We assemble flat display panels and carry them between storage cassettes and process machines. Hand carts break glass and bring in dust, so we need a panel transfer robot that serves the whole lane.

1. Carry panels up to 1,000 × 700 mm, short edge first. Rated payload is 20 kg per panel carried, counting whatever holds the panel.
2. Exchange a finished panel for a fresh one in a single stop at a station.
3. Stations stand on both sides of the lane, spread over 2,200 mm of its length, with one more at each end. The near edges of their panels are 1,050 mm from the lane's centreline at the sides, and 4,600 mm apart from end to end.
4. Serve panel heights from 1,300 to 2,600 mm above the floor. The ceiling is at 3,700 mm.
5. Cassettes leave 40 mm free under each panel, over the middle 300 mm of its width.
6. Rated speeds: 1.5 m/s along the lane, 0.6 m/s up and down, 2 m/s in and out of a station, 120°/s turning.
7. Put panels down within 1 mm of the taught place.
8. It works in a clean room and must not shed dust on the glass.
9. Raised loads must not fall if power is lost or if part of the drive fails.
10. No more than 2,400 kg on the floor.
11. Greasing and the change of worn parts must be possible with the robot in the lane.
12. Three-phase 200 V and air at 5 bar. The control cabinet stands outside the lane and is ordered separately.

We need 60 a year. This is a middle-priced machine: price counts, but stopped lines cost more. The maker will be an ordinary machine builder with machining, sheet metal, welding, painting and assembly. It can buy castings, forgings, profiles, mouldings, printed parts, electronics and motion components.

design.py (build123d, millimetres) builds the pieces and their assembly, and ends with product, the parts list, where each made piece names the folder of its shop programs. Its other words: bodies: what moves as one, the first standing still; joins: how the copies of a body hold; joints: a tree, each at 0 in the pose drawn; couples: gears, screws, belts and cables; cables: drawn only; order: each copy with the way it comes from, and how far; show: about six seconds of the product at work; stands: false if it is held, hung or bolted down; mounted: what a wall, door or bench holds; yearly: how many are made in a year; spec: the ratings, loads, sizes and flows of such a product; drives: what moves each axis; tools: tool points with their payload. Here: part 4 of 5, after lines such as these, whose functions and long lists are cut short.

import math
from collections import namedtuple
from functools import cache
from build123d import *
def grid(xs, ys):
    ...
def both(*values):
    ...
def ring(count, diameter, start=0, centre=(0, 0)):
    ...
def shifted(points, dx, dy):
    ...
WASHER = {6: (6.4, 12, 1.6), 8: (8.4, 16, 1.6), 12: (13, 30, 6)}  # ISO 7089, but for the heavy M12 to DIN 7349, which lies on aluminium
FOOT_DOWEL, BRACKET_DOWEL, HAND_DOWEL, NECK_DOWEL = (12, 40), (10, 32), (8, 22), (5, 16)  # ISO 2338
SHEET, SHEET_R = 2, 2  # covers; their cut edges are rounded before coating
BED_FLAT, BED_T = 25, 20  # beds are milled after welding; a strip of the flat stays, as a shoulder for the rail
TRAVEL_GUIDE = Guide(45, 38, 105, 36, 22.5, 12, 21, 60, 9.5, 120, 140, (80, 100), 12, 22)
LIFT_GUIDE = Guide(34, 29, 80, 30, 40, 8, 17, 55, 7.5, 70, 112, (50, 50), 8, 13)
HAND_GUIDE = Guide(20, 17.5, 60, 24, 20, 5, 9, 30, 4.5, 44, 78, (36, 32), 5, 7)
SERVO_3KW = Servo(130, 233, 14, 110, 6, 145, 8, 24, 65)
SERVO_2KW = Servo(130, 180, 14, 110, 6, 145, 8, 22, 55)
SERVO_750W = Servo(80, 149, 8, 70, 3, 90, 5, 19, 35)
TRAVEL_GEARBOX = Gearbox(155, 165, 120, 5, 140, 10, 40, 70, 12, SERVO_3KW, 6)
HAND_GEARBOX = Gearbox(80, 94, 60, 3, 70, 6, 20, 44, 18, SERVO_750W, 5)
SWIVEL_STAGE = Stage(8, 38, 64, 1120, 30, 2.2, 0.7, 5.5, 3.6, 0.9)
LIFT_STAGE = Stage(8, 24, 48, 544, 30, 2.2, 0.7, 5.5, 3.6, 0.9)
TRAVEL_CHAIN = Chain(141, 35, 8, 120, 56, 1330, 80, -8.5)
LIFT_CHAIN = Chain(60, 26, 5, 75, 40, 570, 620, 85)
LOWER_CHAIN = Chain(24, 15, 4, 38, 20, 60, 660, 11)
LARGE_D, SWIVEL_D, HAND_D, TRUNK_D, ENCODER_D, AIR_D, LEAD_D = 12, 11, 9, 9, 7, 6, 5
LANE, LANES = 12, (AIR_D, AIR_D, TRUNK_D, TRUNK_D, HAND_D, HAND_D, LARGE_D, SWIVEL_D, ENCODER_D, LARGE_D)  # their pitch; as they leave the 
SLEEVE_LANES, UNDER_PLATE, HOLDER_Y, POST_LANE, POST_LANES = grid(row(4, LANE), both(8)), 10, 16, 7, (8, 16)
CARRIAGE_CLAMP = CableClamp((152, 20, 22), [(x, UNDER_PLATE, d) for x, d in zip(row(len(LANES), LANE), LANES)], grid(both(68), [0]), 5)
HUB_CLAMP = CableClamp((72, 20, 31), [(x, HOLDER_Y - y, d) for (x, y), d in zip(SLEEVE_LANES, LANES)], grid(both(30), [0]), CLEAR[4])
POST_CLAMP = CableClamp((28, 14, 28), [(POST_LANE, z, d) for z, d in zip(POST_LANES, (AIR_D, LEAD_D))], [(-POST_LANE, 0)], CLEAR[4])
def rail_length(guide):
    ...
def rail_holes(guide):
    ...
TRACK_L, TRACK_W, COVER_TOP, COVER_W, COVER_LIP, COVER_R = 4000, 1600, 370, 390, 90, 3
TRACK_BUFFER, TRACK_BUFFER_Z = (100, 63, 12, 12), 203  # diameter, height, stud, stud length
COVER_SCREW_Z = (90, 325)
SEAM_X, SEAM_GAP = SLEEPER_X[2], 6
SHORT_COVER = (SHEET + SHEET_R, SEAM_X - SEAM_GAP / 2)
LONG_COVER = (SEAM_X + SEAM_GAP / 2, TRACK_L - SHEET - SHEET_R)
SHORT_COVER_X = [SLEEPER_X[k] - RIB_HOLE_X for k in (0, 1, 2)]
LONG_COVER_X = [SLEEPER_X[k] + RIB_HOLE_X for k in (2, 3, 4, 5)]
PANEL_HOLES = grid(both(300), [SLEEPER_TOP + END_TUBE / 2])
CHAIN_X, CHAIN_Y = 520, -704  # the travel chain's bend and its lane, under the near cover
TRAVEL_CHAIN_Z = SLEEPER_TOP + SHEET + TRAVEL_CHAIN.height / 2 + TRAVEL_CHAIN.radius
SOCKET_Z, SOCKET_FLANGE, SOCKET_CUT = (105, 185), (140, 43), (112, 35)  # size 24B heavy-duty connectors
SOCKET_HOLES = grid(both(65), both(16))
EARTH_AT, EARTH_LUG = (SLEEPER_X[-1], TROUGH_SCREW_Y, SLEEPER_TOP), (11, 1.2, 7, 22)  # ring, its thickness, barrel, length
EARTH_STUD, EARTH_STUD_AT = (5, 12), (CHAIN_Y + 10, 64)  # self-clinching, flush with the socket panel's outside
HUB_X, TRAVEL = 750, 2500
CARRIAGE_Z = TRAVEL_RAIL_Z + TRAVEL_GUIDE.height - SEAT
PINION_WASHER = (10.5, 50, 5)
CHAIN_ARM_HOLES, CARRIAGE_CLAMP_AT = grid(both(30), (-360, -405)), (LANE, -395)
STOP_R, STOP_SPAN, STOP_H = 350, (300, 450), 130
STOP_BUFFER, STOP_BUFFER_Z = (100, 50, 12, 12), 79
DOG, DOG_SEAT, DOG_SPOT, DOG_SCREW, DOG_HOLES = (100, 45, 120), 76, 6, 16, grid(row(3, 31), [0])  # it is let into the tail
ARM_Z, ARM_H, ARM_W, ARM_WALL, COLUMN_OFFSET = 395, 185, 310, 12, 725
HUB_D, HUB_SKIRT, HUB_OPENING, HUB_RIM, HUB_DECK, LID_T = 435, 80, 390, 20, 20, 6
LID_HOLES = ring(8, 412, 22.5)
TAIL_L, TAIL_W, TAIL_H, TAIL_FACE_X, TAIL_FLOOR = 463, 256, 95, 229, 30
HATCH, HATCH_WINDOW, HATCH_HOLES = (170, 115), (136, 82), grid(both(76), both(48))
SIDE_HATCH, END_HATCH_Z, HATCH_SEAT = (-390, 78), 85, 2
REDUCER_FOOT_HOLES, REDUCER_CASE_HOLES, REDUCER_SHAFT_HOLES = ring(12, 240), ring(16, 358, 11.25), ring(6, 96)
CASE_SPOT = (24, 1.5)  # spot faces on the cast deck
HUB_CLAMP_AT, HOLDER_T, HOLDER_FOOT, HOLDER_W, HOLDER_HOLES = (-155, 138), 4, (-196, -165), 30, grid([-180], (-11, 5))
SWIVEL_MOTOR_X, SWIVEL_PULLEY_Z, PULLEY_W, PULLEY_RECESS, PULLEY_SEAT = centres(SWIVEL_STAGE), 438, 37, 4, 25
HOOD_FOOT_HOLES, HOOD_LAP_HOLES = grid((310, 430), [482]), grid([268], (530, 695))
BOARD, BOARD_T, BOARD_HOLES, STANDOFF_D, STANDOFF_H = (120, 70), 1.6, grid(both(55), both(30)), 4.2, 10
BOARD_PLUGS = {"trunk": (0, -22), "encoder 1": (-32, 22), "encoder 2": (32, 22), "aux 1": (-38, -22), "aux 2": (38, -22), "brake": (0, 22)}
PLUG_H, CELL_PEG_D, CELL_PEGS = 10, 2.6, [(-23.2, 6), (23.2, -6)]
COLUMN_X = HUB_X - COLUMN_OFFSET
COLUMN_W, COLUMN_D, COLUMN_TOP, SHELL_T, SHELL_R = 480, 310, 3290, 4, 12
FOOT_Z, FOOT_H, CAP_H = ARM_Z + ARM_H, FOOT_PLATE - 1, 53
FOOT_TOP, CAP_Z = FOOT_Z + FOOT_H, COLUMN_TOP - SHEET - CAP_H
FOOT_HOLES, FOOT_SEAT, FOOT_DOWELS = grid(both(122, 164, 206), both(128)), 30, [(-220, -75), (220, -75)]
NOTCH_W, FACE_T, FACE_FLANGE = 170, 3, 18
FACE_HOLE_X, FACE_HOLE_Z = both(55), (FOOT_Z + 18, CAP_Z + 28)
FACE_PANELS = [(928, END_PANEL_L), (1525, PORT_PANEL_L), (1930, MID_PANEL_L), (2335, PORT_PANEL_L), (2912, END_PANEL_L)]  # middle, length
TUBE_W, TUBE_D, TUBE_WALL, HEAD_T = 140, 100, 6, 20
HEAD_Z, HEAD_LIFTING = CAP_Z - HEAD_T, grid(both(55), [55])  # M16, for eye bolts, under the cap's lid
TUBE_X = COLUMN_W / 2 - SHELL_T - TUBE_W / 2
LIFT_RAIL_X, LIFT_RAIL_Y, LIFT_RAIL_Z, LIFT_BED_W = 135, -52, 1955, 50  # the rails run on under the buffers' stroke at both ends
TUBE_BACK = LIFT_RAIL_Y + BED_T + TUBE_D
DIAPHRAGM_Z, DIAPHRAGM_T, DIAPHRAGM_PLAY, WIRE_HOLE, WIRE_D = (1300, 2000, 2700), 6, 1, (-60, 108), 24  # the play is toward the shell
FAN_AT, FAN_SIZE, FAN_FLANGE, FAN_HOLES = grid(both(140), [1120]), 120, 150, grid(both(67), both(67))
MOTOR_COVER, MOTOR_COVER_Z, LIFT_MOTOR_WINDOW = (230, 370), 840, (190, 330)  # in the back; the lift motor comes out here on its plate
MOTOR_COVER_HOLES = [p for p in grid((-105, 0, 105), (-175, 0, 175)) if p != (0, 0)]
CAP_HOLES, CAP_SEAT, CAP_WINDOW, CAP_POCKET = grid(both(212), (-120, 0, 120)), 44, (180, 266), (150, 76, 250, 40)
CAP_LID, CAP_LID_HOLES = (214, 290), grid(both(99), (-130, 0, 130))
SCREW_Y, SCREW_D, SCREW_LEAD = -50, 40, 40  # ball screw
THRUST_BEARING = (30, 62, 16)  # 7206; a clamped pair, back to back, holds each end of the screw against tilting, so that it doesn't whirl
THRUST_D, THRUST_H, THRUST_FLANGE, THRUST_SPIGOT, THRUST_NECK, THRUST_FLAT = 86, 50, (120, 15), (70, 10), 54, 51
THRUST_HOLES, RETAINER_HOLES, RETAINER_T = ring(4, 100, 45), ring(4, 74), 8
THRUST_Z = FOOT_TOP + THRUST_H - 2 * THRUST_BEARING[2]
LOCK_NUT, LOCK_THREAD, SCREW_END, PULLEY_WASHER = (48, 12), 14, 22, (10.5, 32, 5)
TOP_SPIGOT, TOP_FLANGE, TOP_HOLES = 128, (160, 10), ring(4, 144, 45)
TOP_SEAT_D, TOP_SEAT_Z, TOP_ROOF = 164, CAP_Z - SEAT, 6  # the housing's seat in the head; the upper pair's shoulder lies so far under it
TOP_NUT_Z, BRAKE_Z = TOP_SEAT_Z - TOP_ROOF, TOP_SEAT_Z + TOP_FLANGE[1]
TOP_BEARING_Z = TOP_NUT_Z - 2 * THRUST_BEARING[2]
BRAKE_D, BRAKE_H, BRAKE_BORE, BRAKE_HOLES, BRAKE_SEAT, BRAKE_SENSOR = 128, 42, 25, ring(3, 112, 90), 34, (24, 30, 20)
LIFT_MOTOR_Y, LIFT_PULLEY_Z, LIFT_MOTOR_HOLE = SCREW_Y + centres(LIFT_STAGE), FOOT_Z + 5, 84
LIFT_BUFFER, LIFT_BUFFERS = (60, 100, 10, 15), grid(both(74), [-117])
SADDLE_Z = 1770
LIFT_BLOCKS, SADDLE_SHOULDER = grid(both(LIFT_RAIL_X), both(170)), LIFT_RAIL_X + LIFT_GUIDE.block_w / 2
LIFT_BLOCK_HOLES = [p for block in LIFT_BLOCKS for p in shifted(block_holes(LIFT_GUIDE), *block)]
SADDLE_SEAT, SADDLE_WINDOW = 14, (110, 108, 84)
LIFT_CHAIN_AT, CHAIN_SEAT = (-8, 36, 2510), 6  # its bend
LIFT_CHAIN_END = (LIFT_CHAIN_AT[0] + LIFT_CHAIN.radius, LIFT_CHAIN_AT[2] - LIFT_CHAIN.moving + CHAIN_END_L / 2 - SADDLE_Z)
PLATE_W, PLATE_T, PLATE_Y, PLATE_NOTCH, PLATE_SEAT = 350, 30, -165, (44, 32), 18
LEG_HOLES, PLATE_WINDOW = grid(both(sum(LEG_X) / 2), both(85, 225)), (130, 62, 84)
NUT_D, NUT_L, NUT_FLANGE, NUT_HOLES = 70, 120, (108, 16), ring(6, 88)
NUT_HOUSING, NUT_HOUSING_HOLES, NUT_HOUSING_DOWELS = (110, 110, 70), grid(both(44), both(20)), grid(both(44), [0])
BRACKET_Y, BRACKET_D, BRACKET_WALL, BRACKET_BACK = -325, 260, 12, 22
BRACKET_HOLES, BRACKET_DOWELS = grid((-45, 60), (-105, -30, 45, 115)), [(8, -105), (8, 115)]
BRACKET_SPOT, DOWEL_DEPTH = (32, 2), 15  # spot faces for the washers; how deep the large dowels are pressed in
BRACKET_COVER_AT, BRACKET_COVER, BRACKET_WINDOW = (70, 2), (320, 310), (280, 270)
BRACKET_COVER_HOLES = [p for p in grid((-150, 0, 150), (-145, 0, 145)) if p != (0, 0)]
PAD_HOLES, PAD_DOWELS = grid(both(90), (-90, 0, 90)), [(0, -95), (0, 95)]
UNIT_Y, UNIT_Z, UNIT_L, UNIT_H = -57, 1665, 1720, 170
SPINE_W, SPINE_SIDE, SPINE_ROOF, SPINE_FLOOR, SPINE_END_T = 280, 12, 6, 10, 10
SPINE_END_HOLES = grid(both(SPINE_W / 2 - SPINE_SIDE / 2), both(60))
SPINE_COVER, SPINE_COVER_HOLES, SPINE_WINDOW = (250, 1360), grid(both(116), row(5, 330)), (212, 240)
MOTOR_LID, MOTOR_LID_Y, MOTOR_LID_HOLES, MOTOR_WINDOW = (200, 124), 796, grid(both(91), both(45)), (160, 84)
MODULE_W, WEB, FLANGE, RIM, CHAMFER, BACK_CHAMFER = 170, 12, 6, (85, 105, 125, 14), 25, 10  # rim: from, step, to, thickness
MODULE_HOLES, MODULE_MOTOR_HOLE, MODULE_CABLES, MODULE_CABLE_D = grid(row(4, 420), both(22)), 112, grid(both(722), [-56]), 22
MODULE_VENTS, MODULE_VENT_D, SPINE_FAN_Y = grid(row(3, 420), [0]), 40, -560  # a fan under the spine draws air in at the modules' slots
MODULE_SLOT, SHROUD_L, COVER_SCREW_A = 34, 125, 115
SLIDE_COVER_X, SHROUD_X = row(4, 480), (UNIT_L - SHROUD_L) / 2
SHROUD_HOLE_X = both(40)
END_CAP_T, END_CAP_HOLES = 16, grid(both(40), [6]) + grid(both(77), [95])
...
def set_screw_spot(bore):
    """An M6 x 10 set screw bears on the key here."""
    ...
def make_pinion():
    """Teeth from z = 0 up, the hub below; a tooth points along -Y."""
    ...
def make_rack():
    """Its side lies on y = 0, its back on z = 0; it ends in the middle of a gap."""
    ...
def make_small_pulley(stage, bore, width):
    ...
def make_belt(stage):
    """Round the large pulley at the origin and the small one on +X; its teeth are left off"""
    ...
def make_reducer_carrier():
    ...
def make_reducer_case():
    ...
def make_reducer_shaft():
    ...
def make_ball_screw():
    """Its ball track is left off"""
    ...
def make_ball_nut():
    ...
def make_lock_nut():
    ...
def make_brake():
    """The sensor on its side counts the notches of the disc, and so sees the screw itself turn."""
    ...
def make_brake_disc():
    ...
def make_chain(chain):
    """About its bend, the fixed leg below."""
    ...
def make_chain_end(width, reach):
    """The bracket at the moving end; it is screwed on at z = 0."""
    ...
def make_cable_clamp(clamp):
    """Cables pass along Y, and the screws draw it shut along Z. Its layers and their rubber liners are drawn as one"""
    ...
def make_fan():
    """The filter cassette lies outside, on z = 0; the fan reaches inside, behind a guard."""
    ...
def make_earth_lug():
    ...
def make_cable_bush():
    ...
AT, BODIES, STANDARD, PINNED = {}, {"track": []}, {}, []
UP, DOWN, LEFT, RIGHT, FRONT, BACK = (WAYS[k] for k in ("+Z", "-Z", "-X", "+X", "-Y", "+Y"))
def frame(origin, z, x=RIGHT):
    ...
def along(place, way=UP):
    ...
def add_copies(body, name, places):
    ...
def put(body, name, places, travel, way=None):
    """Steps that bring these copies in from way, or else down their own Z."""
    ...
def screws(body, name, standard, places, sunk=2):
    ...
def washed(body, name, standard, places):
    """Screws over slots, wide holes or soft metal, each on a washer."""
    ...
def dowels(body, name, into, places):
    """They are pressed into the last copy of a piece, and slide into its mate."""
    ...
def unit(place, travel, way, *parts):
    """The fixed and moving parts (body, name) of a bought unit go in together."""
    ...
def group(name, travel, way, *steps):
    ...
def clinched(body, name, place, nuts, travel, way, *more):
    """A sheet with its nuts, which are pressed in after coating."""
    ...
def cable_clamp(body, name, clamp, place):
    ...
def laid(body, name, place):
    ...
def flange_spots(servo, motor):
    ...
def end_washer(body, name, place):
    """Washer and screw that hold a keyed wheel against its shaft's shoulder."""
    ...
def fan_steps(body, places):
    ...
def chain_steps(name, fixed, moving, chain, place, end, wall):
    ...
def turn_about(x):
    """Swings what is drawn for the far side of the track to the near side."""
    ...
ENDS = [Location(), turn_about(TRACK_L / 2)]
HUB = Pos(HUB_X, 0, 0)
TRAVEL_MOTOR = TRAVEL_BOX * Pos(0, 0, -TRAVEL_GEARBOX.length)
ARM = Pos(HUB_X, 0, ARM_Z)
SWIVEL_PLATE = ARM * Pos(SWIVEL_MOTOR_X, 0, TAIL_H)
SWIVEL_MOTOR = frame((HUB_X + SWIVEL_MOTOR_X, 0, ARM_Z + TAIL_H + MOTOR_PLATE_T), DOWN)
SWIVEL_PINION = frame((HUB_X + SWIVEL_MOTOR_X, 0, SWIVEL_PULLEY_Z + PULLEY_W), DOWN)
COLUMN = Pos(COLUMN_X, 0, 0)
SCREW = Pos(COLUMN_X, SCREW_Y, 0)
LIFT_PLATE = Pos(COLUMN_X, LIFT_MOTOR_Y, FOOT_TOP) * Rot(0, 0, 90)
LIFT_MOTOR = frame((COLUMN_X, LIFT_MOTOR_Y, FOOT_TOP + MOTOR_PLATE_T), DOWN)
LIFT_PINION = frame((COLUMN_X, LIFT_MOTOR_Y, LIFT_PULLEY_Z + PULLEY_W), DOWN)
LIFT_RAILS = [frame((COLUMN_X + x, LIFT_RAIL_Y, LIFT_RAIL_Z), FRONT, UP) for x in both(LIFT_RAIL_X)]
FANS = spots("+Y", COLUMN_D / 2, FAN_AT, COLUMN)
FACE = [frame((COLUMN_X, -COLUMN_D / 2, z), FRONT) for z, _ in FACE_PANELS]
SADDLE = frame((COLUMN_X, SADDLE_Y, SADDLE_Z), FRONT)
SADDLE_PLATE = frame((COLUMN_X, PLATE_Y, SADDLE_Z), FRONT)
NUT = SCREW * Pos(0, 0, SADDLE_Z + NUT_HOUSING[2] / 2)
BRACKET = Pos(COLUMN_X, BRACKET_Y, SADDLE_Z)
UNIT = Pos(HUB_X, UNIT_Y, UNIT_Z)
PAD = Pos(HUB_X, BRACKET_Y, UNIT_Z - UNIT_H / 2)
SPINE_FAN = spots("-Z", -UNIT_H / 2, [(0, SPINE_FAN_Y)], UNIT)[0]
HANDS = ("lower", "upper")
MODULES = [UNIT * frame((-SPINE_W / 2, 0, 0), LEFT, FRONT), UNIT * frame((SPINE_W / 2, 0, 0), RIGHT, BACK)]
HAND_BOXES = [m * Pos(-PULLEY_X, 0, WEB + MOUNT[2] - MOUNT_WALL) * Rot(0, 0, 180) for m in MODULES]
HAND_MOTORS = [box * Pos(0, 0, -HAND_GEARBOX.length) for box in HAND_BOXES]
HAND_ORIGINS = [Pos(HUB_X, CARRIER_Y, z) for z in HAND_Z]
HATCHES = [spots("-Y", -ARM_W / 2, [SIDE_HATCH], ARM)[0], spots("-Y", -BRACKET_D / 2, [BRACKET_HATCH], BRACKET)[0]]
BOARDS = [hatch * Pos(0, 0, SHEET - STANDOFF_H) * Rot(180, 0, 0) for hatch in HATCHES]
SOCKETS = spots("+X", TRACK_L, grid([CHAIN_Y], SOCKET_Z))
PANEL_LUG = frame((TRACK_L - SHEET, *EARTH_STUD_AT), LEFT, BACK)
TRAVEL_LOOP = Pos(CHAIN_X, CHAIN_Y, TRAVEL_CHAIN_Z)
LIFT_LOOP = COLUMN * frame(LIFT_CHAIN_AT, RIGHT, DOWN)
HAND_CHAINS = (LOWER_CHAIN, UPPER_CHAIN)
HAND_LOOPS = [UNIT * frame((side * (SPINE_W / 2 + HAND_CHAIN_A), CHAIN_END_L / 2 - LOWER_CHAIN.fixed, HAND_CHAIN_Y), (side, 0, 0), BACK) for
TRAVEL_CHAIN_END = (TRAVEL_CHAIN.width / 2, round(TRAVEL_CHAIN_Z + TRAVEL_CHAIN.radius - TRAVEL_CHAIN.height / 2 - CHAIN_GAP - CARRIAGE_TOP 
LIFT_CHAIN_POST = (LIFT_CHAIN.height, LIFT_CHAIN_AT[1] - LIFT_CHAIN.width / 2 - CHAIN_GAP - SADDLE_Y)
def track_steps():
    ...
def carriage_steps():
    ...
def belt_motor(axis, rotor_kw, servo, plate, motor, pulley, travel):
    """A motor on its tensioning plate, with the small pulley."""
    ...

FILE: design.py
def swivel_steps():
    on, pulley, dog = "turret", Pos(HUB_X, 0, SWIVEL_PULLEY_Z), ARM * Pos(STOP_R, 0, DOG_SPOT)
    return [
        *group("turret", 250, UP,
               put(on, "Radial arm", ARM, 50),
               put(on, "Stop dog", dog, 100, DOWN),
               screws(on, "Dog screw", f"ISO4762 M{DOG_SCREW}x100", spots("-Z", -DOG_SEAT, DOG_HOLES, dog), DOG[2] - DOG_SEAT),
               dowels(on, "Foot dowel", "Radial arm", spots("+Z", ARM_H - 20, shifted(FOOT_DOWELS, -COLUMN_OFFSET, 0), ARM)),
               column_steps(),
               screws(on, "Foot screw", "ISO4762 M16x60", spots("-Z", FOOT_Z - FOOT_SEAT, FOOT_HOLES, COLUMN), ARM_H)),
        *screws(on, "Reducer case screw", "ISO4762 M12x45", spots("+Z", HUB_DECK - CASE_SPOT[1], REDUCER_CASE_HOLES, ARM)),
        *put("reducer input", "Swivel pulley", pulley, 160),
        *screws("reducer input", "Swivel pulley screw", "ISO4762 M6x35", spots("+Z", PULLEY_RECESS + PULLEY_SEAT, REDUCER_SHAFT_HOLES, pulley)),
        *belt_motor("swivel", "2 kW", SERVO_2KW, SWIVEL_PLATE, SWIVEL_MOTOR, SWIVEL_PINION, 160),
        *laid(on, "Swivel belt", pulley * Pos(0, 0, PULLEY_W / 2)),
        {"put": add_copies(on, "Cable holder", [ARM]), "path": [[15, 0, 5], [0, 0, ARM_H]]},
        *screws(on, "Holder screw", "ISO4762 M6x12", spots("+Z", HUB_DECK + HOLDER_T, HOLDER_HOLES, ARM)),
        *cable_clamp(on, "Hub cable clamp", HUB_CLAMP, ARM * frame((HUB_CLAMP_AT[0], HOLDER_Y, HUB_CLAMP_AT[1]), FRONT, UP)),
    ]


def column_steps():
    on, turning, at = "turret", "ball screw", lambda z: SCREW * Pos(0, 0, z)
    bearing = lambda name, z, travel, way=UP: unit(at(z), travel, way, (on, f"{name} outer ring"), (turning, f"{name} inner ring"))
    retainer = lambda place: put(on, "Bearing retainer", place, 20) + screws(on, "Retainer screw", "ISO4762 M5x16", spots("+Z", RETAINER_T, RETAINER_HOLES, place))
    brake, under_pair = at(BRAKE_Z), spots("-Z", TOP_BEARING_Z, frame=SCREW)[0]
    under_rail = LIFT_RAIL_Z - rail_length(LIFT_GUIDE) / 2 - LIFT_GUIDE.block_l / 2 - 2
    blocks = [{"put": add_copies("saddle", "Lift block", [frame((COLUMN_X + x, LIFT_RAIL_Y, SADDLE_Z + z), FRONT, UP)]), "path": [[0, 0, under_rail - SADDLE_Z - z], [0, -150, 0]]} for x, z in LIFT_BLOCKS[::-1]]
    return group("column", 200, UP,
               put(on, "Column foot", COLUMN * Pos(0, 0, FOOT_Z), 50),
               put(on, "Column tube", [COLUMN * Pos(x, TUBE_BACK - TUBE_D / 2, FOOT_TOP) for x in both(TUBE_X)], 50),
               put(on, "Lift bed", [rail * Pos(0, 0, -BED_T) for rail in LIFT_RAILS], 120),
               put(on, "Diaphragm", [COLUMN * Pos(0, 0, z) for z in DIAPHRAGM_Z], 120, BACK),
               put(on, "Column shell", COLUMN * Pos(0, 0, FOOT_TOP), 2650),
               put(on, "Column head", COLUMN * Pos(0, 0, HEAD_Z), 50),
               put(on, "Cable bush", [COLUMN * Pos(*WIRE_HOLE, z + DIAPHRAGM_T) for z in DIAPHRAGM_Z], 20),
               put(on, "Lift rail", LIFT_RAILS[0], 150) + put(on, "Lift rail", LIFT_RAILS[1], 150),
               screws(on, "Lift rail screw", "ISO4762 M8x30", [p for rail in LIFT_RAILS for p in spots("+Z", LIFT_GUIDE.seat, rail_holes(LIFT_GUIDE), rail)]),
               blocks,
               belt_motor("lift", "3 kW", SERVO_3KW, LIFT_PLATE, LIFT_MOTOR, LIFT_PINION, 100),
               group("thrust bearing", 40, UP,
                     put(on, "Thrust housing", at(FOOT_TOP), 20),
                     bearing("Thrust bearing", THRUST_Z, 50),
                     bearing("Thrust bearing", THRUST_Z + THRUST_BEARING[2], 50),
                     retainer(at(FOOT_TOP + THRUST_H))),
               washed(on, "Thrust housing screw", "ISO4762 M6x25", spots("+Z", THRUST_FLANGE[1], THRUST_HOLES, at(FOOT_TOP))),
               put(on, "Lift buffer", spots("+Z", FOOT_TOP, LIFT_BUFFERS, COLUMN) + spots("-Z", HEAD_Z, LIFT_BUFFERS, COLUMN), 20),
               group("saddle", 200, FRONT,
                     put("saddle", "Nut housing", at(SADDLE_Z), 20),
                     dowels("saddle", "Bracket dowel", "Nut housing", spots("+Z", -DOWEL_DEPTH, NUT_HOUSING_DOWELS, SADDLE)),
                     put("saddle", "Saddle", SADDLE, 30),
                     screws("saddle", "Nut housing screw", "ISO4762 M10x35", spots("+Z", SADDLE_SEAT, NUT_HOUSING_HOLES, SADDLE))),
               screws("saddle", "Lift block screw", "ISO4762 M8x25", spots("+Z", SADDLE_SEAT, LIFT_BLOCK_HOLES, SADDLE)),
               [{"put": add_copies(turning, "Ball screw", [SCREW]) + add_copies("saddle", "Ball nut", [NUT]), "from": UP, "travel": 2700}],
               screws("saddle", "Ball nut screw", "ISO4762 M8x35", spots("+Z", NUT_FLANGE[1], NUT_HOLES, NUT)),
               put(turning, "Lock nut", at(THRUST_Z), 100, DOWN),
               put(turning, "Lift pulley", at(LIFT_PULLEY_Z), 60, DOWN),
               end_washer(turning, "End washer", spots("-Z", LIFT_PULLEY_Z, frame=SCREW)[0]),
               laid(on, "Lift belt", at(LIFT_PULLEY_Z + PULLEY_W / 2) * Rot(0, 0, 90)),
               put(turning, "Bearing shim", under_pair, 100, UP),
               group("top bearing", 110, UP,
                     put(on, "Top housing", at(TOP_SEAT_Z), 20),
                     bearing("Top bearing", TOP_BEARING_Z + THRUST_BEARING[2], 50, DOWN),
                     bearing("Top bearing", TOP_BEARING_Z, 50, DOWN),
                     retainer(under_pair)),
               washed(on, "Top housing screw", "ISO4762 M6x25", spots("+Z", TOP_FLANGE[1], TOP_HOLES, at(TOP_SEAT_Z))),
               put(turning, "Lock nut", spots("-Z", TOP_NUT_Z, frame=SCREW), 100, UP),
               unit(brake, 60, UP, (on, "Screw brake"), (turning, "Brake disc")),
               screws(on, "Brake screw", "ISO4762 M6x45", spots("+Z", BRAKE_SEAT, BRAKE_HOLES, brake)),
               put(on, "Column cap", COLUMN * Pos(0, 0, CAP_Z), 70),
               screws(on, "Cap screw", "ISO4762 M8x60", spots("+Z", CAP_Z + CAP_SEAT, CAP_HOLES, COLUMN)))


def saddle_steps():
    on, cover = "turret", spots("+Y", COLUMN_D / 2, [(0, MOTOR_COVER_Z)], COLUMN)[0]
    panel_spots = lambda out, level: [p for at, (_, length) in zip(FACE, FACE_PANELS) for p in spots(out, level, face_panel_holes(length), at)]
    return [
        *chain_steps("Lift", on, "saddle", LIFT_CHAIN, LIFT_LOOP, SADDLE * Pos(*LIFT_CHAIN_END, 0) * Rot(0, 0, 90), SHELL_T),
        *fan_steps(on, FANS),
        *put(on, "Motor cover", cover, 30),
        *screws(on, "Motor cover screw", "ISO7380 M4x6", spots("+Z", SHEET, MOTOR_COVER_HOLES, cover)),
        *clinched(on, "Face cover", COLUMN, panel_spots("-Z", -FACE_T), 60, FRONT),
        *screws(on, "Face screw", "ISO7380 M5x12", spots("-Y", -COLUMN_D / 2, grid(FACE_HOLE_X, FACE_HOLE_Z), COLUMN)),
        *put(on, "Long panel", [FACE[0], FACE[4]], 30),
        *put(on, "Port panel", [FACE[1] * Rot(0, 0, 180), FACE[3]], 30),
        *put(on, "Middle panel", FACE[2], 30),
        *screws(on, "Cover screw", "ISO7380 M4x8", panel_spots("+Z", SHEET)),
        *put("saddle", "Saddle plate", SADDLE_PLATE, 50),
        *screws("saddle", "Saddle plate screw", "ISO4762 M10x40", spots("+Z", PLATE_SEAT, LEG_HOLES, SADDLE_PLATE)),
        *dowels("saddle", "Bracket dowel", "Saddle plate", spots("+Z", PLATE_T - DOWEL_DEPTH, BRACKET_DOWELS, SADDLE_PLATE)),
        *put("saddle", "Bracket", BRACKET, 100, FRONT),
        *washed("saddle", "Bracket screw", "ISO4762 M12x50", spots("-Y", BRACKET_D / 2 - BRACKET_BACK + BRACKET_SPOT[1], BRACKET_HOLES, BRACKET)),
        *dowels("saddle", "Bracket dowel", "Bracket", spots("+Z", -DOWEL_DEPTH, PAD_DOWELS, PAD)),
    ]


def lid(body, name, place, holes, travel=30):
    return put(body, name, place, travel) + screws(body, "Cover screw", "ISO7380 M4x8", spots("+Z", SHEET, holes, place))

def module_steps(k):
    on, hand, m, box = "saddle", HANDS[k], MODULES[k], HAND_BOXES[k]
    moving, out, sign = f"{hand} hand", along(MODULES[k]), 2 * k - 1
    rails = [m * Pos(0, y, WEB) for y in both(HAND_RAIL_Y)]
    mount, slide = m * Pos(-PULLEY_X, 0, WEB), m * Pos(PULLEY_X, 0, WEB)
    wheel_z = BELT_A - HAND_PULLEY_W / 2
    pulley, idler = m * Pos(-PULLEY_X, 0, wheel_z) * Rot(0, 0, 180), m * Pos(PULLEY_X, 0, wheel_z)
    slider, neck, neck_a = m * Pos(sign * (SLIDER_Y - UNIT_Y), 0, 0), ("Neck", "Long neck")[k], NECK_A[k]
    clamp = spots("+Y", BELT_Y, [(0, BELT_A)], slider)[0]
    caps = [m * frame((-UNIT_L / 2, 0, 0), LEFT, FRONT), m * frame((UNIT_L / 2, 0, 0), RIGHT, BACK)]
    cover_x = SLIDE_COVER_X + [at + x for at in both(SHROUD_X) for x in SHROUD_HOLE_X]
    return [
        *put(on, "Slide housing", m, 50),
        *screws(on, "Module screw", "ISO4762 M8x25", spots("+Z", WEB, MODULE_HOLES, m)),
        *put(on, "Hand rail", rails, 140),
        *screws(on, "Hand rail screw", "ISO4762 M5x20", [p for rail in rails for p in spots("+Z", HAND_GUIDE.seat, rail_holes(HAND_GUIDE), rail)]),
        *group(f"{hand} slider", 400, BACK,
               put(moving, "Slider", slider * Pos(0, 0, HAND_BLOCK_A), 20),
               dowels(moving, "Neck dowel", "Slider", spots("+Z", SLIDER_A - NECK_DOWEL[1] / 2, NECK_DOWELS, slider)),
               put(moving, "Hand block", [slider * Pos(x, y, WEB) for x, y in HAND_BLOCKS], 20, along(m, DOWN)),
               screws(moving, "Hand block screw", "ISO4762 M5x16", spots("+Z", HAND_BLOCK_A + SLIDER_T, HAND_BLOCK_HOLES, slider))),
        *group(f"{hand} drive", 340, out,
               put(on, "Drive mount", mount, 20),
               unit(box, 100, along(m, DOWN), (on, "Hand gearbox"), (f"{hand} pulley", "Hand gearbox output"), (f"{hand} rotor", "Hand gearbox input")),
               screws(on, "Hand gearbox screw", "ISO4762 M6x20", spots("+Z", MOUNT_WALL, ring(4, HAND_GEARBOX.pcd, 45), box)),
               put(f"{hand} pulley", "Hand pulley", pulley, 40),
               screws(f"{hand} pulley", "Set screw", "ISO4026 M6x10", [pulley * set_screw_spot(HAND_GEARBOX.shaft)]),
               unit(HAND_MOTORS[k], 50, along(m, DOWN), (on, "Motor 750 W"), (f"{hand} rotor", "Rotor 750 W")),
               screws(on, "Hand motor screw", "ISO4762 M5x16", flange_spots(SERVO_750W, HAND_MOTORS[k])),
               put(on, "Hand buffer", spots("+X", MOUNT[0] / 2, [(0, HAND_BUFFER_A - WEB)], mount), 20)),
        *screws(on, "Mount screw", "ISO4762 M6x50", spots("+Z", MOUNT_SEAT, MOUNT_HOLES, mount)),
        *group(f"{hand} idler", 140, out,
               put(on, "Idler slide", slide, 20),
               unit(idler, 20, out, (on, "Idler race"), (f"{hand} idler", "Idler")),
               screws(on, "Idler screw", "ISO4762 M12x60", spots("+Z", HAND_PULLEY_W + 1, frame=idler)),
               put(on, "Hand buffer", spots("-X", -IDLER_SLIDE[0] / 2, [(0, HAND_BUFFER_A - WEB)], slide), 20)),
        *washed(on, "Idler slide screw", "ISO4762 M6x25", spots("+Z", IDLER_SLIDE[2], IDLER_HOLES, slide)),
        *laid(on, "Hand belt", m * Pos(-PULLEY_X, 0, BELT_A)),
        {"put": add_copies(moving, "Belt clamp", [clamp]), "path": [[0, 0, 3], [sign * MODULE_W, 0, 0]]},
        *screws(moving, "Slider screw", "ISO4762 M5x20", spots("+Z", CLAMP[2], CLAMP_HOLES, clamp), UNIT_H / 2 - BELT_Y),
        *chain_steps(hand.capitalize(), on, moving, HAND_CHAINS[k], HAND_LOOPS[k], slider * frame((0, -SLIDER_BELOW, HAND_CHAIN_END_A), BACK), FLANGE),
        *put(on, "End cap", caps, 30),
        *screws(on, "End cap screw", "ISO4762 M5x25", [p for cap in caps for p in spots("+Z", END_CAP_T, END_CAP_HOLES, cap)]),
        *screws(on, "Tension screw", "ISO4762 M8x35", spots("+Z", TENSION_SEAT, [(0, TENSION_A)], caps[1])),
        *put(on, "Slot band", m, 60),
        *screws(on, "Cover screw", "ISO7380 M4x8", [p for cap in caps for p in spots("-Z", -BAND_T, [(0, BAND_SCREW_A)], cap)]),
        *put(moving, neck, slider * Pos(0, 0, SLIDER_A), 40),
        *dowels(moving, "Hand dowel", neck, spots("+Z", neck_a - PIN_DEPTH, grid(POST_DOWEL_X, [0]), slider)),
        *screws(moving, "Slider screw", "ISO4762 M5x20", spots("+Z", SLIDER_A + NECK_FLANGE[1], NECK_HOLES, slider)),
        *put(on, "Slide cover", [m, m * Rot(0, 0, 180)], 80),
        *put(on, "End shroud", [m * Pos(x, 0, 0) for x in both(SHROUD_X)], 80),
        *screws(on, "Cover screw", "ISO7380 M4x8", [p for side in ("-Y", "+Y") for p in spots(side, WAYS[side][1] * UNIT_H / 2, grid(cover_x, [COVER_SCREW_A]), m)]),
        *lid(on, "Cap plate", caps[0] * Pos(0, CAP_PLATE_A, END_CAP_T), shifted(CAP_PLATE_HOLES, 0, -CAP_PLATE_A)),
        *lid(on, "Tension plate", caps[1] * Pos(0, CAP_PLATE_A, END_CAP_T), shifted(CAP_PLATE_HOLES, 0, -CAP_PLATE_A)),
        *put(moving, f"{hand.capitalize()} post", slider * Pos(0, 0, neck_a), 40),
        *dowels(moving, "Hand dowel", f"{hand.capitalize()} post", spots("+Z", BRIDGE_Z[k] - PIN_DEPTH, on_post(k, POST_DOWEL_X), Pos(HUB_X, CARRIER_Y, 0))),
        *screws(moving, "Post screw", "ISO4762 M8x40", spots("+Z", neck_a + HAND_POST_SEAT, grid(POST_X, [0]), slider)),
        *cable_clamp(moving, "Post cable clamp", POST_CLAMP, slider * frame((sign * SLIDER_L / 2, POST_CLAMP_Z, neck_a + HAND_POST_T / 2), (sign, 0, 0), UP)),
    ]


def hand_steps(k):
    on, origin, sign, thick = f"{HANDS[k]} hand", HAND_ORIGINS[k], 2 * k - 1, HAND_PLATE[2]
    bridge, pins = Pos(HUB_X, CARRIER_Y, BRIDGE_Z[k]), [(sign * x, y) for x, y in HAND_DOWELS]
    fingers = [origin * Pos(x, 0, 0) for x in FINGER_X]
    sensors = spots("-Y", HAND_PLATE_Y - HAND_PLATE[1] / 2, grid(SENSOR_X, [thick / 2]), origin)
    valve = origin * Pos(*VALVE_AT[k], k * thick)
    seat = BRIDGE_H[1] - BRIDGE_SUNK if k else BRIDGE_SEAT
    return [
        *group(f"{HANDS[k]} hand", 150, UP,
               put(on, "Hand plate", origin if k else origin * Pos(0, 0, thick) * Rot(0, 180, 0), 20),
               put(on, "Sensor", sensors, 20),
               screws(on, "Sensor screw", "ISO4762 M3x25", [p for sensor in sensors for p in spots("+Z", SENSOR[1], grid(SENSOR_HOLES, [0]), sensor)]),
               put(on, "Finger", fingers, 30, DOWN),
               screws(on, "Finger screw", "ISO4762 M6x40", spots("-Z", -FINGER[1], grid(FINGER_X, FINGER_HOLE_Y), origin)),
               put(on, "Suction cup", spots("+Z", 0, grid(FINGER_X, CUP_Y), origin), 20),
               dowels(on, "Hand dowel", "Hand plate", spots("+Z", thick - PIN_DEPTH, pins, origin) if k else spots("-Z", PIN_DEPTH, pins, origin)),
               put(on, f"{HANDS[k].capitalize()} bridge", bridge, 50, UP if k else DOWN),
               screws(on, "Upper hand screw", "ISO4762 M8x35", spots("+Z", seat, HAND_HOLES, bridge)) if k else
               screws(on, "Post screw", "ISO4762 M8x40", spots("-Z", -BRIDGE_SEAT, [(-x, y) for x, y in HAND_HOLES], origin)),
               put(on, ("Flat vacuum valve", "Vacuum valve")[k], valve, 40),
               screws(on, "Slider screw", "ISO4762 M5x20", spots("+Z", VALVE_SEAT, VALVE_HOLES, valve))),
        *screws(on, *(("Upper bridge screw", "ISO4762 M8x80") if k else ("Post screw", "ISO4762 M8x40")), spots("+Z", seat, on_post(k, POST_X), bridge)),
    ]


def unit_steps():
    on, top = "saddle", UNIT * Pos(0, 0, UNIT_H / 2)
    ends = [spots(out, WAYS[out][1] * UNIT_L / 2, frame=UNIT)[0] for out in ("-Y", "+Y")]
    return [
        *group("arm unit", 150, UP, put(on, "Spine", UNIT, 20), fan_steps(on, [SPINE_FAN]), module_steps(0), module_steps(1),
               put(on, "Spine end", ends, 30),
               screws(on, "Spine end screw", "ISO10642 M4x20", [p for end in ends for p in spots("+Z", SPINE_END_T, SPINE_END_HOLES, end)])),
        *washed(on, "Spine screw", "ISO4762 M12x40", spots("+Z", SPINE_FLOOR, PAD_HOLES, PAD)),
        *lid(on, "Spine cover", top, SPINE_COVER_HOLES),
        *lid(on, "Motor lid", top * Pos(0, -MOTOR_LID_Y, 0), MOTOR_LID_HOLES),
        *lid(on, "Motor lid", top * Pos(0, MOTOR_LID_Y, 0), MOTOR_LID_HOLES),
        *hand_steps(0),
        *hand_steps(1),
    ]


def board_steps(on, hatch, board):
    return [
        *group(f"{on} board", 80, FRONT,
               put(on, "Board hatch", hatch, 20),
               put(on, "Stand-off", spots("-Z", SHEET, BOARD_HOLES, hatch), 20, FRONT),
               put(on, "Junction board", board, 20),
               screws(on, "Board screw", "ISO7380 M3x6", spots("+Z", BOARD_T, BOARD_HOLES, board))),
        *screws(on, "Cover screw", "ISO7380 M4x8", spots("+Z", SHEET, HATCH_HOLES, hatch)),
    ]


def cover_steps():
    sides = ("-Y", "+Y")
    cover = lambda span: [turn * Pos(sum(span) / 2, TRACK_W / 2, COVER_TOP) for turn in (Location(), turn_about(sum(span) / 2))]
    side_spots = lambda level, points, at=Location(): [p for out in sides for p in spots(out, WAYS[out][1] * level, points, at)]
    lapped = [SHORT_COVER_X[0], SHORT_COVER_X[-1], LONG_COVER_X[0], LONG_COVER_X[-1]]
    return [
        *board_steps("turret", HATCHES[0], BOARDS[0]),
        *board_steps("saddle", HATCHES[1], BOARDS[1]),
        *lid("saddle", "Bracket cover", spots("-Y", -BRACKET_D / 2, [BRACKET_COVER_AT], BRACKET)[0], BRACKET_COVER_HOLES),
        *lid("turret", "Hatch", spots("-X", HATCH_SEAT - COLUMN_OFFSET - COLUMN_W / 2, [(0, END_HATCH_Z)], ARM)[0], HATCH_HOLES),
        *lid("turret", "Cap lid", COLUMN * Pos(0, 0, CAP_Z + CAP_H), CAP_LID_HOLES),
        *clinched("turret", "Hood", HUB, [p * Rot(180, 0, 0) for p in side_spots(TAIL_W / 2, HOOD_LAP_HOLES, HUB)], 280, UP),
        *screws("turret", "Cover screw", "ISO7380 M4x8", side_spots(TAIL_W / 2 + SHEET, HOOD_FOOT_HOLES, HUB)),
        *put("turret", "Hood lid", HUB, 280),
        *screws("turret", "Cover screw", "ISO7380 M4x8", side_spots(TAIL_W / 2 + 2 * SHEET, HOOD_LAP_HOLES, HUB)),
        *put("turret", "Hub lid", ARM * Pos(0, 0, ARM_H), 50),
        *screws("turret", "Lid screw", "ISO10642 M5x16", spots("+Z", ARM_H + LID_T, LID_HOLES, ARM)),
        *put("track", "Short cover", cover(SHORT_COVER), 350),
        *put("track", "Long cover", cover(LONG_COVER), 350),
        *put("track", "Joint strip", cover([SEAM_X, SEAM_X]), 350),
        *put("track", "End panel", ENDS[0], 100, LEFT),
        *clinched("track", "Socket panel", ENDS[1], [p for socket in SOCKETS for p in spots("-Z", -SHEET, SOCKET_HOLES, socket)], 100, RIGHT,
                  put("track", "Earth stud", PANEL_LUG * Pos(0, 0, -SHEET), 20, RIGHT),
                  put("track", "Earth lug", PANEL_LUG, 20),
                  put("track", "Earth nut", PANEL_LUG * Pos(0, 0, EARTH_LUG[1]), 20)),
        *screws("track", "Track cover screw", "ISO7380 M5x10", side_spots(TRACK_W / 2 + SHEET, grid(lapped, COVER_SCREW_Z))
                + side_spots(TRACK_W / 2, grid(SHORT_COVER_X[1:-1] + LONG_COVER_X[1:-1], COVER_SCREW_Z)) + [p for end in ENDS for p in spots("-X", 0, PANEL_HOLES, end)]),
        *put("track", "Socket", SOCKETS, 40),
        *screws("track", "Flange screw", "ISO7380 M4x10", [p for socket in SOCKETS for p in spots("+Z", 4, SOCKET_HOLES, socket)]),
    ]


ORDER = track_steps() + carriage_steps() + swivel_steps() + saddle_steps() + unit_steps() + cover_steps()


# ---------------------------------------------------------------- cables and air lines
POWER, SIGNAL, AIR = "#e07818 plastic", "#2e8b4a plastic", "#3b78c8 plastic"
HUB_LANE_X, SLOT_X0, SLOT_ROWS, ARM_LANE_Z, TAIL_LANE_Z = -205, -112, (80, 99), 500, 450
BRACKET_LANES, BRACKET_LANE_Z, SLOT_LANE_X = (-36, -24, -12, 12, 24), -315, 146
LIFT_LANES = (3, 5, 1, 0, 4)  # the sleeve's lanes that go on through the lift chain
TWIST_R, TWIST_LOW = 7.5 * LARGE_D, 100  # where the cables twist: the thickest one's bend, and their run under the carriage


def via(body, place, *points):
    """Corners of a way, in place's coordinates; a fourth number is a bend radius other than the least."""
    return [(body, (place * Pos(*p[:3])).position, *p[3:]) for p in points]


def cable(d, finish, *ways):
    corners, least = sum(ways, []), 3.2 * d
    heading = [(b[1] - a[1]).normalized() for a, b in zip(corners, corners[1:])]
    through = [(corners[0][0], corners[0][1], heading[0])]
    for (body, at, *radius), before, after in zip(corners[1:], heading, heading[1:]):
        back = (radius[0] if radius else least) * (after - before).length / (after + before).length
        through += [(body, at - before * back, before), (body, at + after * back, after)]
    through.append((corners[-1][0], corners[-1][1], heading[-1]))
    apart = [p for p, last in zip(through, [None] + through) if not last or (p[1] - last[1]).length > 3]
    return {"d": d, "finish": finish, "through": [[body, [round(v, 1) for v in at], [round(v, 3) for v in way]] for body, at, way in apart]}


def motor_plug(body, place, servo, k, straight=45):
    at, way = map(Vector, plugs(servo)[k])
    return via(body, place, tuple(at + way * straight), tuple(at))


def board_plug(k, name, rise):
    x, y = BOARD_PLUGS[name]
    return via(("turret", "saddle")[k], BOARDS[k], (x, y, BOARD_T + PLUG_H), (x, y, rise))


def through_chain(fixed, moving, chain, place, y):
    r = chain.radius
    return via(fixed, place, (chain.fixed, y, -r), (-r, y, -r, r), (-r, y, r, r)) + via(moving, place, (chain.moving, y, r))


def along_track(lane, socket, bend=TWIST_R):
    """From a socket along the trough and through the chain, then in over the rail and through the carriage's clamp."""
    y, low, high = -CARRIAGE_CLAMP.ways[lane][0], TRAVEL_CHAIN_Z - TRAVEL_CHAIN.radius, TRAVEL_CHAIN_Z + TRAVEL_CHAIN.radius
    x, under = CARRIAGE_CLAMP_AT[0] - y, CARRIAGE_Z - UNDER_PLATE
    return (via("track", Pos(TRACK_L, CHAIN_Y, 0), (-20, 0.9 * y, SOCKET_Z[socket]), (-120, 0.9 * y, SOCKET_Z[socket]), (-450, y, low))
            + through_chain("track", "carriage", TRAVEL_CHAIN, TRAVEL_LOOP, y) + via("carriage", HUB, (x, CHAIN_Y + y, high), (x, -520, under), (x, -340, under, bend)))


def up_the_sleeve(lane, socket):
    """The cables twist between the carriage's clamp and the hub's, and lie straight in the middle of the swivel's range.
    Their bends lie one inside another, the thinnest innermost."""
    (x, y), (outer, near) = SLEEVE_LANES[lane], SLEEVE_LANES[-2]
    low, top = TWIST_LOW - y, ARM_Z + HUB_CLAMP_AT[1] + x
    return (along_track(lane, socket) + via("carriage", HUB, (x, -200, low, TWIST_R), (x, y, low, TWIST_R + y - near))
            + via("turret", HUB, (x, y, top, TWIST_R + 2 + x - outer), (HUB_LANE_X, y, top)))


def up_the_slot(k, row_k, lane_y, lane_z, top):
    """From the radial arm into the column, behind its left tube."""
    x, y = SLOT_X0 - 14 * k, SLOT_ROWS[row_k]
    return via("turret", COLUMN, (320, lane_y, lane_z), (x, lane_y, lane_z), (x, y, lane_z), (x, y, top))[row_k:]


def to_bracket(k, socket):
    """The five lines of the lift chain, from the base to the bracket's floor."""
    y, z, lane = 10 * (k - 2), LANE * (2 - k), BRACKET_LANES[k]
    rise, x = 780 + 30 * k, LIFT_CHAIN_AT[0] - LIFT_CHAIN.radius
    return (up_the_sleeve(LIFT_LANES[k], socket) + up_the_slot(k + 1, 0, -LANE * (k + 1), ARM_LANE_Z, rise)
            + via("turret", COLUMN, (x, SLOT_ROWS[0] + 2, rise + 150), (x, LIFT_CHAIN_AT[1] + y, rise + 300))
            + through_chain("turret", "saddle", LIFT_CHAIN, LIFT_LOOP, y)
            + via("saddle", COLUMN * Pos(0, 0, SADDLE_Z), (LIFT_CHAIN_END[0], LIFT_CHAIN_AT[1] + y, z), (LIFT_CHAIN_END[0], -66, z), (SLOT_LANE_X, -118, z))
            + via("saddle", BRACKET, (SLOT_LANE_X, lane, z), (SLOT_LANE_X, lane, -190)))


def into_spine(k, top):
    lane = BRACKET_LANES[k]
    return via("saddle", BRACKET, (280, lane, BRACKET_LANE_Z), (COLUMN_OFFSET - 6, lane, BRACKET_LANE_Z)) + via("saddle", PAD, (-6, lane, top))


def board_to_spine(name, k, top):
    y, z = LANE * (k - 1.5), BRACKET_LANE_Z - 28 - 8 * (k % 2)
    return board_plug(1, name, 42 + 9 * k) + via("saddle", BRACKET, (560, 9 * k - 80, z), (COLUMN_OFFSET + 16, y, z)) + via("saddle", PAD, (16, y, top))


def to_hand(k, line):
    """From the spine through a module's chain, out behind the neck and up the post to the valve."""
    side, (rear, level), on, more = 2 * k - 1, MODULE_CABLES[1], f"{HANDS[k]} hand", 9 * line
    z, fixed, moving = level + 4 - 8 * line, HAND_CHAIN_A - LOWER_CHAIN.radius, HAND_CHAIN_A + LOWER_CHAIN.radius
    out, behind, high = lambda a: side * (SPINE_W / 2 + a), SLIDER_L / 2 + POST_LANES[line], HAND_Z[k] - UNIT_Z + (13, 50)[k] + more
    x, y, post, slot = VALVE_AT[k][0], VALVE_AT[k][1] - HAND_LEAD, side * (HAND_POST_X[k] + POST_LANE), out(SLIDER_A + NECK_FLANGE[1])
    inlet = ([(post, behind, UPPER_POST_HEEL + 15 + more), (post, y, high), (x + VALVE[0] / 2, y, high)] if k else
             [(post, behind, high), (x - 20, y + 90, high), (x - 20, y + VALVE[1] / 2, high)])
    return (via("saddle", UNIT, (side * 60, -100, z), (side * 60, rear, z), (out(fixed), rear, z))
            + through_chain("saddle", on, HAND_CHAINS[k], HAND_LOOPS[k], side * (z - level))
            + via(on, Pos(HUB_X, SLIDER_Y, UNIT_Z), (out(moving), 40, z), (slot, behind, z), (slot, behind, 0), (post, behind, 0), *inlet))


def hand_lines(k):
    """Four tubes from the valve to the fingers, and the two sensors' leads."""
    on, origin, (x, y), thick = f"{HANDS[k]} hand", HAND_ORIGINS[k], VALVE_AT[k], HAND_PLATE[2]
    (front, rear), mid, over, lead_y = (y + half for half in both(VALVE[1] / 2)), thick / 2, thick + 8, HAND_PLATE_Y - (HAND_PLATE[1] + SENSOR[1]) / 2
    tubes, leads = [], []
    for n, duct in enumerate(finger + DUCT_X for finger in FINGER_X):
        if k:
            port, turn = x + 22 * (n - 1.5), rear + 25
            way = [(port, rear, thick + 15), (port, turn, thick + 15), (duct, turn, DUCT_Z)]
        else:
            port = y + 12 * (n - 1.5)
            way = [(x + VALVE[0] / 2, port, 15), (duct, port, 15), (duct, FINGER_ROOT + 25, DUCT_Z)]
        tubes.append(cable(4, AIR, via(on, origin, *way, (duct, FINGER_ROOT, DUCT_Z))))
    for side, at in zip((-1, 1), SENSOR_X):
        port = x + (30, -30)[k] + 6 * side
        way = [(port, 140, over), (port, front, over)] if k else [(port, front - 55, over), (port, front - 20, 18), (port, front, 18)]
        leads.append(cable(3, "black plastic", via(on, origin, (at - side * SENSOR[0] / 2, lead_y, mid), (side * 25, lead_y, mid), (side * 25, lead_y, over), (side * 25, 60, over), *way)))
    return tubes + leads


def travel_lead(k):
    """From the carriage's clamp under a rib and along the gearbox to the plug."""
    start, plug = along_track(9 - k, k, 3.2 * LARGE_D), motor_plug("carriage", TRAVEL_MOTOR, SERVO_3KW, k, 60)
    lane = plug[0][1].X - 22
    return start + via("carriage", Pos(0, -280, plug[0][1].Z), (start[-1][1].X, 0, 0), (lane, 0, 0), (lane, 140, 0)) + plug


def swivel_lead(k):
    """From the hub down behind the large pulley, along the tail and up to the plug."""
    plug = motor_plug("turret", SWIVEL_MOTOR, SERVO_2KW, k)[1:]
    x, y = plug[0][1].X - HUB_X, plug[0][1].Y
    return via("turret", HUB, (130, y, TAIL_LANE_Z), (x, y, TAIL_LANE_Z)) + plug


def fan_lead(k):
    x, y, z = SLOT_X0 - 14 * (3 - k), COLUMN_D / 2 - 20, FAN_AT[k][1] - FAN_SIZE / 2
    across = [(x, y, z - 45), (FAN_AT[k][0], y, z - 45), (FAN_AT[k][0], y, z)] if k else [(x, y, z)]
    return board_plug(0, f"aux {k + 1}", 36 + 8 * k) + up_the_slot(3 - k, 1, -105 + 8 * k, 470 - 8 * k, 700) + via("turret", COLUMN, (x, y, 800), *across)


def spine_fan_lead():
    x, z = 27, BRACKET_LANE_Z - 44
    return (board_plug(1, "brake", 78) + via("saddle", BRACKET, (560, -44, z), (COLUMN_OFFSET + x, 0, z))
            + via("saddle", PAD, (x, 0, 25), (x, UNIT_Y + SPINE_FAN_Y + FAN_SIZE / 2 - BRACKET_Y, 25)))


def earth_leads():
    """From the lower socket's two earth contacts to the lugs on the frame and on the socket panel."""
    _, thick, barrel, length = EARTH_LUG
    z, low = SOCKET_Z[0] - 8, barrel / 2 + thick / 4
    (near, far), drop = (Pos(TRACK_L, CHAIN_Y + y, z) for y in both(52)), EARTH_STUD_AT[1] - z
    return [via("track", far, (-20, 0, 0), (-110, 0, 0)) + via("track", Pos(*EARTH_AT), (TRACK_L - 110 - EARTH_AT[0], 0, low), (-length, 0, low)),
            via("track", near, (-20, 0, 0), (-70, 0, 0), (-70, 0, drop), (-SHEET - low, 0, drop)) + via("track", PANEL_LUG, (-length, 0, low))]


BRAKE_WAY = (Vector(WIRE_HOLE) - Vector(0, SCREW_Y)).normalized() * BRAKE_D / 2
CABLES = [
    cable(LARGE_D, POWER, travel_lead(0)),
    cable(ENCODER_D, SIGNAL, travel_lead(1)),
    cable(SWIVEL_D, POWER, up_the_sleeve(7, 0), via("turret", HUB, (HUB_LANE_X, 105, 540), (130, 105, 540), (130, 10, 540)), swivel_lead(0)),
    cable(LARGE_D, POWER, up_the_sleeve(6, 0), up_the_slot(0, 0, 2, ARM_LANE_Z, FOOT_TOP + 40), motor_plug("turret", LIFT_MOTOR, SERVO_3KW, 0, 40)),
    cable(HAND_D, POWER, to_bracket(4, 0), into_spine(4, UNIT_H / 2), motor_plug("saddle", HAND_MOTORS[0], SERVO_750W, 0)),
    cable(HAND_D, POWER, to_bracket(1, 0), into_spine(1, UNIT_H / 2), motor_plug("saddle", HAND_MOTORS[1], SERVO_750W, 0)),
    cable(TRUNK_D, SIGNAL, up_the_sleeve(2, 1), via("turret", HUB, (-290, -80, 495)), board_plug(0, "trunk", 67)[::-1]),
    cable(TRUNK_D, SIGNAL, to_bracket(0, 1), via("saddle", BRACKET, (260, BRACKET_LANES[0], -298)), board_plug(1, "trunk", 86)[::-1]),
    cable(ENCODER_D, SIGNAL, board_plug(0, "encoder 2", 207), via("turret", HUB, (-300, 60, 451), (-170, 60, 520), (60, 60, 520), (130, 34, 520)), swivel_lead(1)),
    cable(ENCODER_D, SIGNAL, board_plug(0, "encoder 1", 45), up_the_slot(0, 1, -102, 451, FOOT_TOP + 40), motor_plug("turret", LIFT_MOTOR, SERVO_3KW, 1)),
    cable(LEAD_D, "black plastic", board_plug(0, "brake", 58), up_the_slot(1, 1, -89, 438, 900),
          via("turret", COLUMN, (*WIRE_HOLE, 1100), (*WIRE_HOLE, CAP_Z + 30), (BRAKE_WAY.X, SCREW_Y + BRAKE_WAY.Y, CAP_Z + 30))),
    *[cable(4, "black plastic", lead) for lead in (fan_lead(0), fan_lead(1), spine_fan_lead())],
    *[line for k in (0, 1) for line in (
        cable(ENCODER_D, SIGNAL, board_to_spine(f"encoder {k + 1}", 3 - 3 * k, UNIT_H / 2 + 25 * k), motor_plug("saddle", HAND_MOTORS[k], SERVO_750W, 1)),
        cable(AIR_D, AIR, to_bracket(3 - k, 1), into_spine(3 - k, 34), to_hand(k, 0)),
        cable(LEAD_D, "black plastic", board_to_spine(f"aux {k + 1}", 2 - k, 34), to_hand(k, 1)),
        *hand_lines(k))],
    *[cable(5, "green-yellow plastic", lead) for lead in earth_leads()],
]

def fitted(name):
    return [at * make_screw(STANDARD[name]) for at in AT[name]]


if __name__ == "__main__":
    assembly = Compound(children=[
        *[at * make_level_pad() for at in AT["Level pad"]],  # Level pad
        *[at * make_foot_shim() for at in AT["Foot shim"]],  # Foot shim
        *[at * make_sleeper() for at in AT["Sleeper"]],  # Sleeper
        *[at * make_track_beam() for at in AT["Track beam"]],  # Track beam
        *[at * make_end_tube() for at in AT["End tube"]],  # End tube
        *[at * make_travel_bed() for at in AT["Travel bed"]],  # Travel bed
        *[at * make_rack_bed() for at in AT["Rack bed"]],  # Rack bed
        *[at * make_buffer_post() for at in AT["Buffer post"]],  # Buffer post
        *[at * make_post_cap() for at in AT["Post cap"]],  # Post cap
        *[at * make_lock_lug() for at in AT["Lock lug"]],  # Lock lug
        *[at * make_cover_rib() for at in AT["Cover rib"]],  # Cover rib
        *[at * make_anchor() for at in AT["Floor anchor"]],  # Floor anchor
        *[at * make_rail(TRAVEL_GUIDE) for at in AT["Travel rail"]],  # Travel rail
        *[at * make_block(TRAVEL_GUIDE) for at in AT["Travel block"]],  # Travel block
        AT["Rack"][0] * make_rack(),  # Rack-1
        *[at * make_cable_trough() for at in AT["Cable trough"]],  # Cable trough
        *[at * make_earth_lug() for at in AT["Earth lug"]],  # Earth lug
        *[at * make_buffer(*TRACK_BUFFER) for at in AT["Track buffer"]],  # Track buffer
        AT["Carriage plate"][0] * make_carriage_plate(),  # Carriage plate-1
        *[at * make_carriage_rib() for at in AT["Carriage rib"]],  # Carriage rib
        *[at * make_strike_plate() for at in AT["Strike plate"]],  # Strike plate
        *[at * make_lock_eye() for at in AT["Lock eye"]],  # Lock eye
        AT["Reducer carrier"][0] * make_reducer_carrier(),  # Reducer carrier-1
        AT["Reducer case"][0] * make_reducer_case(),  # Reducer case-1
        AT["Reducer shaft"][0] * make_reducer_shaft(),  # Reducer shaft-1
        AT["Cable sleeve"][0] * make_cable_sleeve(),  # Cable sleeve-1
        AT["Carriage cable clamp"][0] * make_cable_clamp(CARRIAGE_CLAMP),  # Carriage cable clamp-1
        AT["Drive bracket"][0] * make_drive_bracket(),  # Drive bracket-1
        AT["Travel gearbox"][0] * make_gearbox(TRAVEL_GEARBOX),  # Travel gearbox-1
        AT["Travel gearbox output"][0] * make_gearbox_output(TRAVEL_GEARBOX),  # Travel gearbox output-1
        AT["Travel gearbox input"][0] * make_gearbox_input(TRAVEL_GEARBOX),  # Travel gearbox input-1
        AT["Pinion"][0] * make_pinion(),  # Pinion-1
        AT["Pinion washer"][0] * make_ring(*PINION_WASHER),  # Pinion washer-1
        AT["End washer"][0] * make_ring(*PULLEY_WASHER),  # End washer-1
        *[at * make_stator(SERVO_3KW) for at in AT["Motor 3 kW"]],  # Motor 3 kW
        *[at * make_rotor(SERVO_3KW) for at in AT["Rotor 3 kW"]],  # Rotor 3 kW
        AT["Swivel stop"][0] * make_swivel_stop(),  # Swivel stop-1
        *[at * make_buffer(*STOP_BUFFER) for at in AT["Stop buffer"]],  # Stop buffer
        AT["Chain arm"][0] * make_chain_arm(),  # Chain arm-1
        AT["Travel chain"][0] * make_chain(TRAVEL_CHAIN),  # Travel chain-1
        AT["Travel chain end"][0] * make_chain_end(*TRAVEL_CHAIN_END),  # Travel chain end-1
        AT["Radial arm"][0] * make_radial_arm(),  # Radial arm-1
        AT["Stop dog"][0] * make_stop_dog(),  # Stop dog-1
        *[at * make_dowel(*FOOT_DOWEL) for at in AT["Foot dowel"]],  # Foot dowel
        *[at * make_block(LIFT_GUIDE) for at in AT["Lift block"]],  # Lift block
        AT["Column foot"][0] * make_column_foot(),  # Column foot-1
        *[at * make_column_tube() for at in AT["Column tube"]],  # Column tube
        *[at * make_lift_bed() for at in AT["Lift bed"]],  # Lift bed
        *[at * make_diaphragm() for at in AT["Diaphragm"]],  # Diaphragm
        AT["Column shell"][0] * make_column_shell(),  # Column shell-1
        AT["Column head"][0] * make_column_head(),  # Column head-1
        *[at * make_cable_bush() for at in AT["Cable bush"]],  # Cable bush
        *[at * make_rail(LIFT_GUIDE) for at in AT["Lift rail"]],  # Lift rail
        *[at * make_motor_plate() for at in AT["Motor plate"]],  # Motor plate
        AT["Lift motor pulley"][0] * make_small_pulley(LIFT_STAGE, SERVO_3KW.shaft, PULLEY_W),  # Lift motor pulley-1
        *[at * make_ring(*WASHER[8]) for at in AT["Washer M8"]],  # Washer M8
        AT["Thrust housing"][0] * make_thrust_housing(),  # Thrust housing-1
        *[at * make_outer_ring(*THRUST_BEARING) for at in AT["Thrust bearing outer ring"]],  # Thrust bearing outer ring
        *[at * make_inner_ring(*THRUST_BEARING) for at in AT["Thrust bearing inner ring"]],  # Thrust bearing inner ring
        *[at * make_bearing_retainer() for at in AT["Bearing retainer"]],  # Bearing retainer
        *[at * make_buffer(*LIFT_BUFFER) for at in AT["Lift buffer"]],  # Lift buffer
        AT["Saddle"][0] * make_saddle(),  # Saddle-1
        AT["Nut housing"][0] * make_nut_housing(),  # Nut housing-1
        AT["Ball screw"][0] * make_ball_screw(),  # Ball screw-1
        AT["Ball nut"][0] * make_ball_nut(),  # Ball nut-1
        *[at * make_lock_nut() for at in AT["Lock nut"]],  # Lock nut
        AT["Lift pulley"][0] * make_lift_pulley(),  # Lift pulley-1
        AT["Lift belt"][0] * make_belt(LIFT_STAGE),  # Lift belt-1
        AT["Bearing shim"][0] * make_bearing_shim(),  # Bearing shim-1
        *[at * make_outer_ring(*THRUST_BEARING) for at in AT["Top bearing outer ring"]],  # Top bearing outer ring
        *[at * make_inner_ring(*THRUST_BEARING) for at in AT["Top bearing inner ring"]],  # Top bearing inner ring
        AT["Top housing"][0] * make_top_housing(),  # Top housing-1
        *[at * make_ring(*WASHER[6]) for at in AT["Washer M6"]],  # Washer M6
        AT["Screw brake"][0] * make_brake(),  # Screw brake-1
        AT["Brake disc"][0] * make_brake_disc(),  # Brake disc-1
        AT["Column cap"][0] * make_column_cap(),  # Column cap-1
        AT["Swivel pulley"][0] * make_swivel_pulley(),  # Swivel pulley-1
        AT["Motor 2 kW"][0] * make_stator(SERVO_2KW),  # Motor 2 kW-1
        AT["Rotor 2 kW"][0] * make_rotor(SERVO_2KW),  # Rotor 2 kW-1
        AT["Swivel motor pulley"][0] * make_small_pulley(SWIVEL_STAGE, SERVO_2KW.shaft, PULLEY_W),  # Swivel motor pulley-1
        AT["Swivel belt"][0] * make_belt(SWIVEL_STAGE),  # Swivel belt-1
        AT["Cable holder"][0] * make_cable_holder(),  # Cable holder-1
        AT["Hub cable clamp"][0] * make_cable_clamp(HUB_CLAMP),  # Hub cable clamp-1
        AT["Lift chain"][0] * make_chain(LIFT_CHAIN),  # Lift chain-1
        AT["Lift chain end"][0] * make_chain_end(*LIFT_CHAIN_POST),  # Lift chain end-1
        *[at * make_fan() for at in AT["Fan"]],  # Fan
        AT["Motor cover"][0] * make_motor_cover(),  # Motor cover-1
        AT["Face cover"][0] * make_face_cover(),  # Face cover-1
        *[at * make_clinch_nut() for at in AT["Clinch nut"]],  # Clinch nut
        *[at * make_long_panel() for at in AT["Long panel"]],  # Long panel
        *[at * make_port_panel() for at in AT["Port panel"]],  # Port panel
        AT["Middle panel"][0] * make_middle_panel(),  # Middle panel-1
        AT["Saddle plate"][0] * make_saddle_plate(),  # Saddle plate-1
        *[at * make_dowel(*BRACKET_DOWEL) for at in AT["Bracket dowel"]],  # Bracket dowel
        AT["Bracket"][0] * make_bracket(),  # Bracket-1
        *[at * make_ring(*WASHER[12]) for at in AT["Washer M12"]],  # Washer M12
        AT["Spine"][0] * make_spine(),  # Spine-1
        *[at * make_slide_housing() for at in AT["Slide housing"]],  # Slide housing
        *[at * make_rail(HAND_GUIDE) for at in AT["Hand rail"]],  # Hand rail
        *[at * make_slider() for at in AT["Slider"]],  # Slider
        *[at * make_block(HAND_GUIDE) for at in AT["Hand block"]],  # Hand block
        *[at * make_belt_clamp() for at in AT["Belt clamp"]],  # Belt clamp
        *[at * make_drive_mount() for at in AT["Drive mount"]],  # Drive mount
        *[at * make_gearbox(HAND_GEARBOX) for at in AT["Hand gearbox"]],  # Hand gearbox
        *[at * make_gearbox_output(HAND_GEARBOX) for at in AT["Hand gearbox output"]],  # Hand gearbox output
        *[at * make_gearbox_input(HAND_GEARBOX) for at in AT["Hand gearbox input"]],  # Hand gearbox input
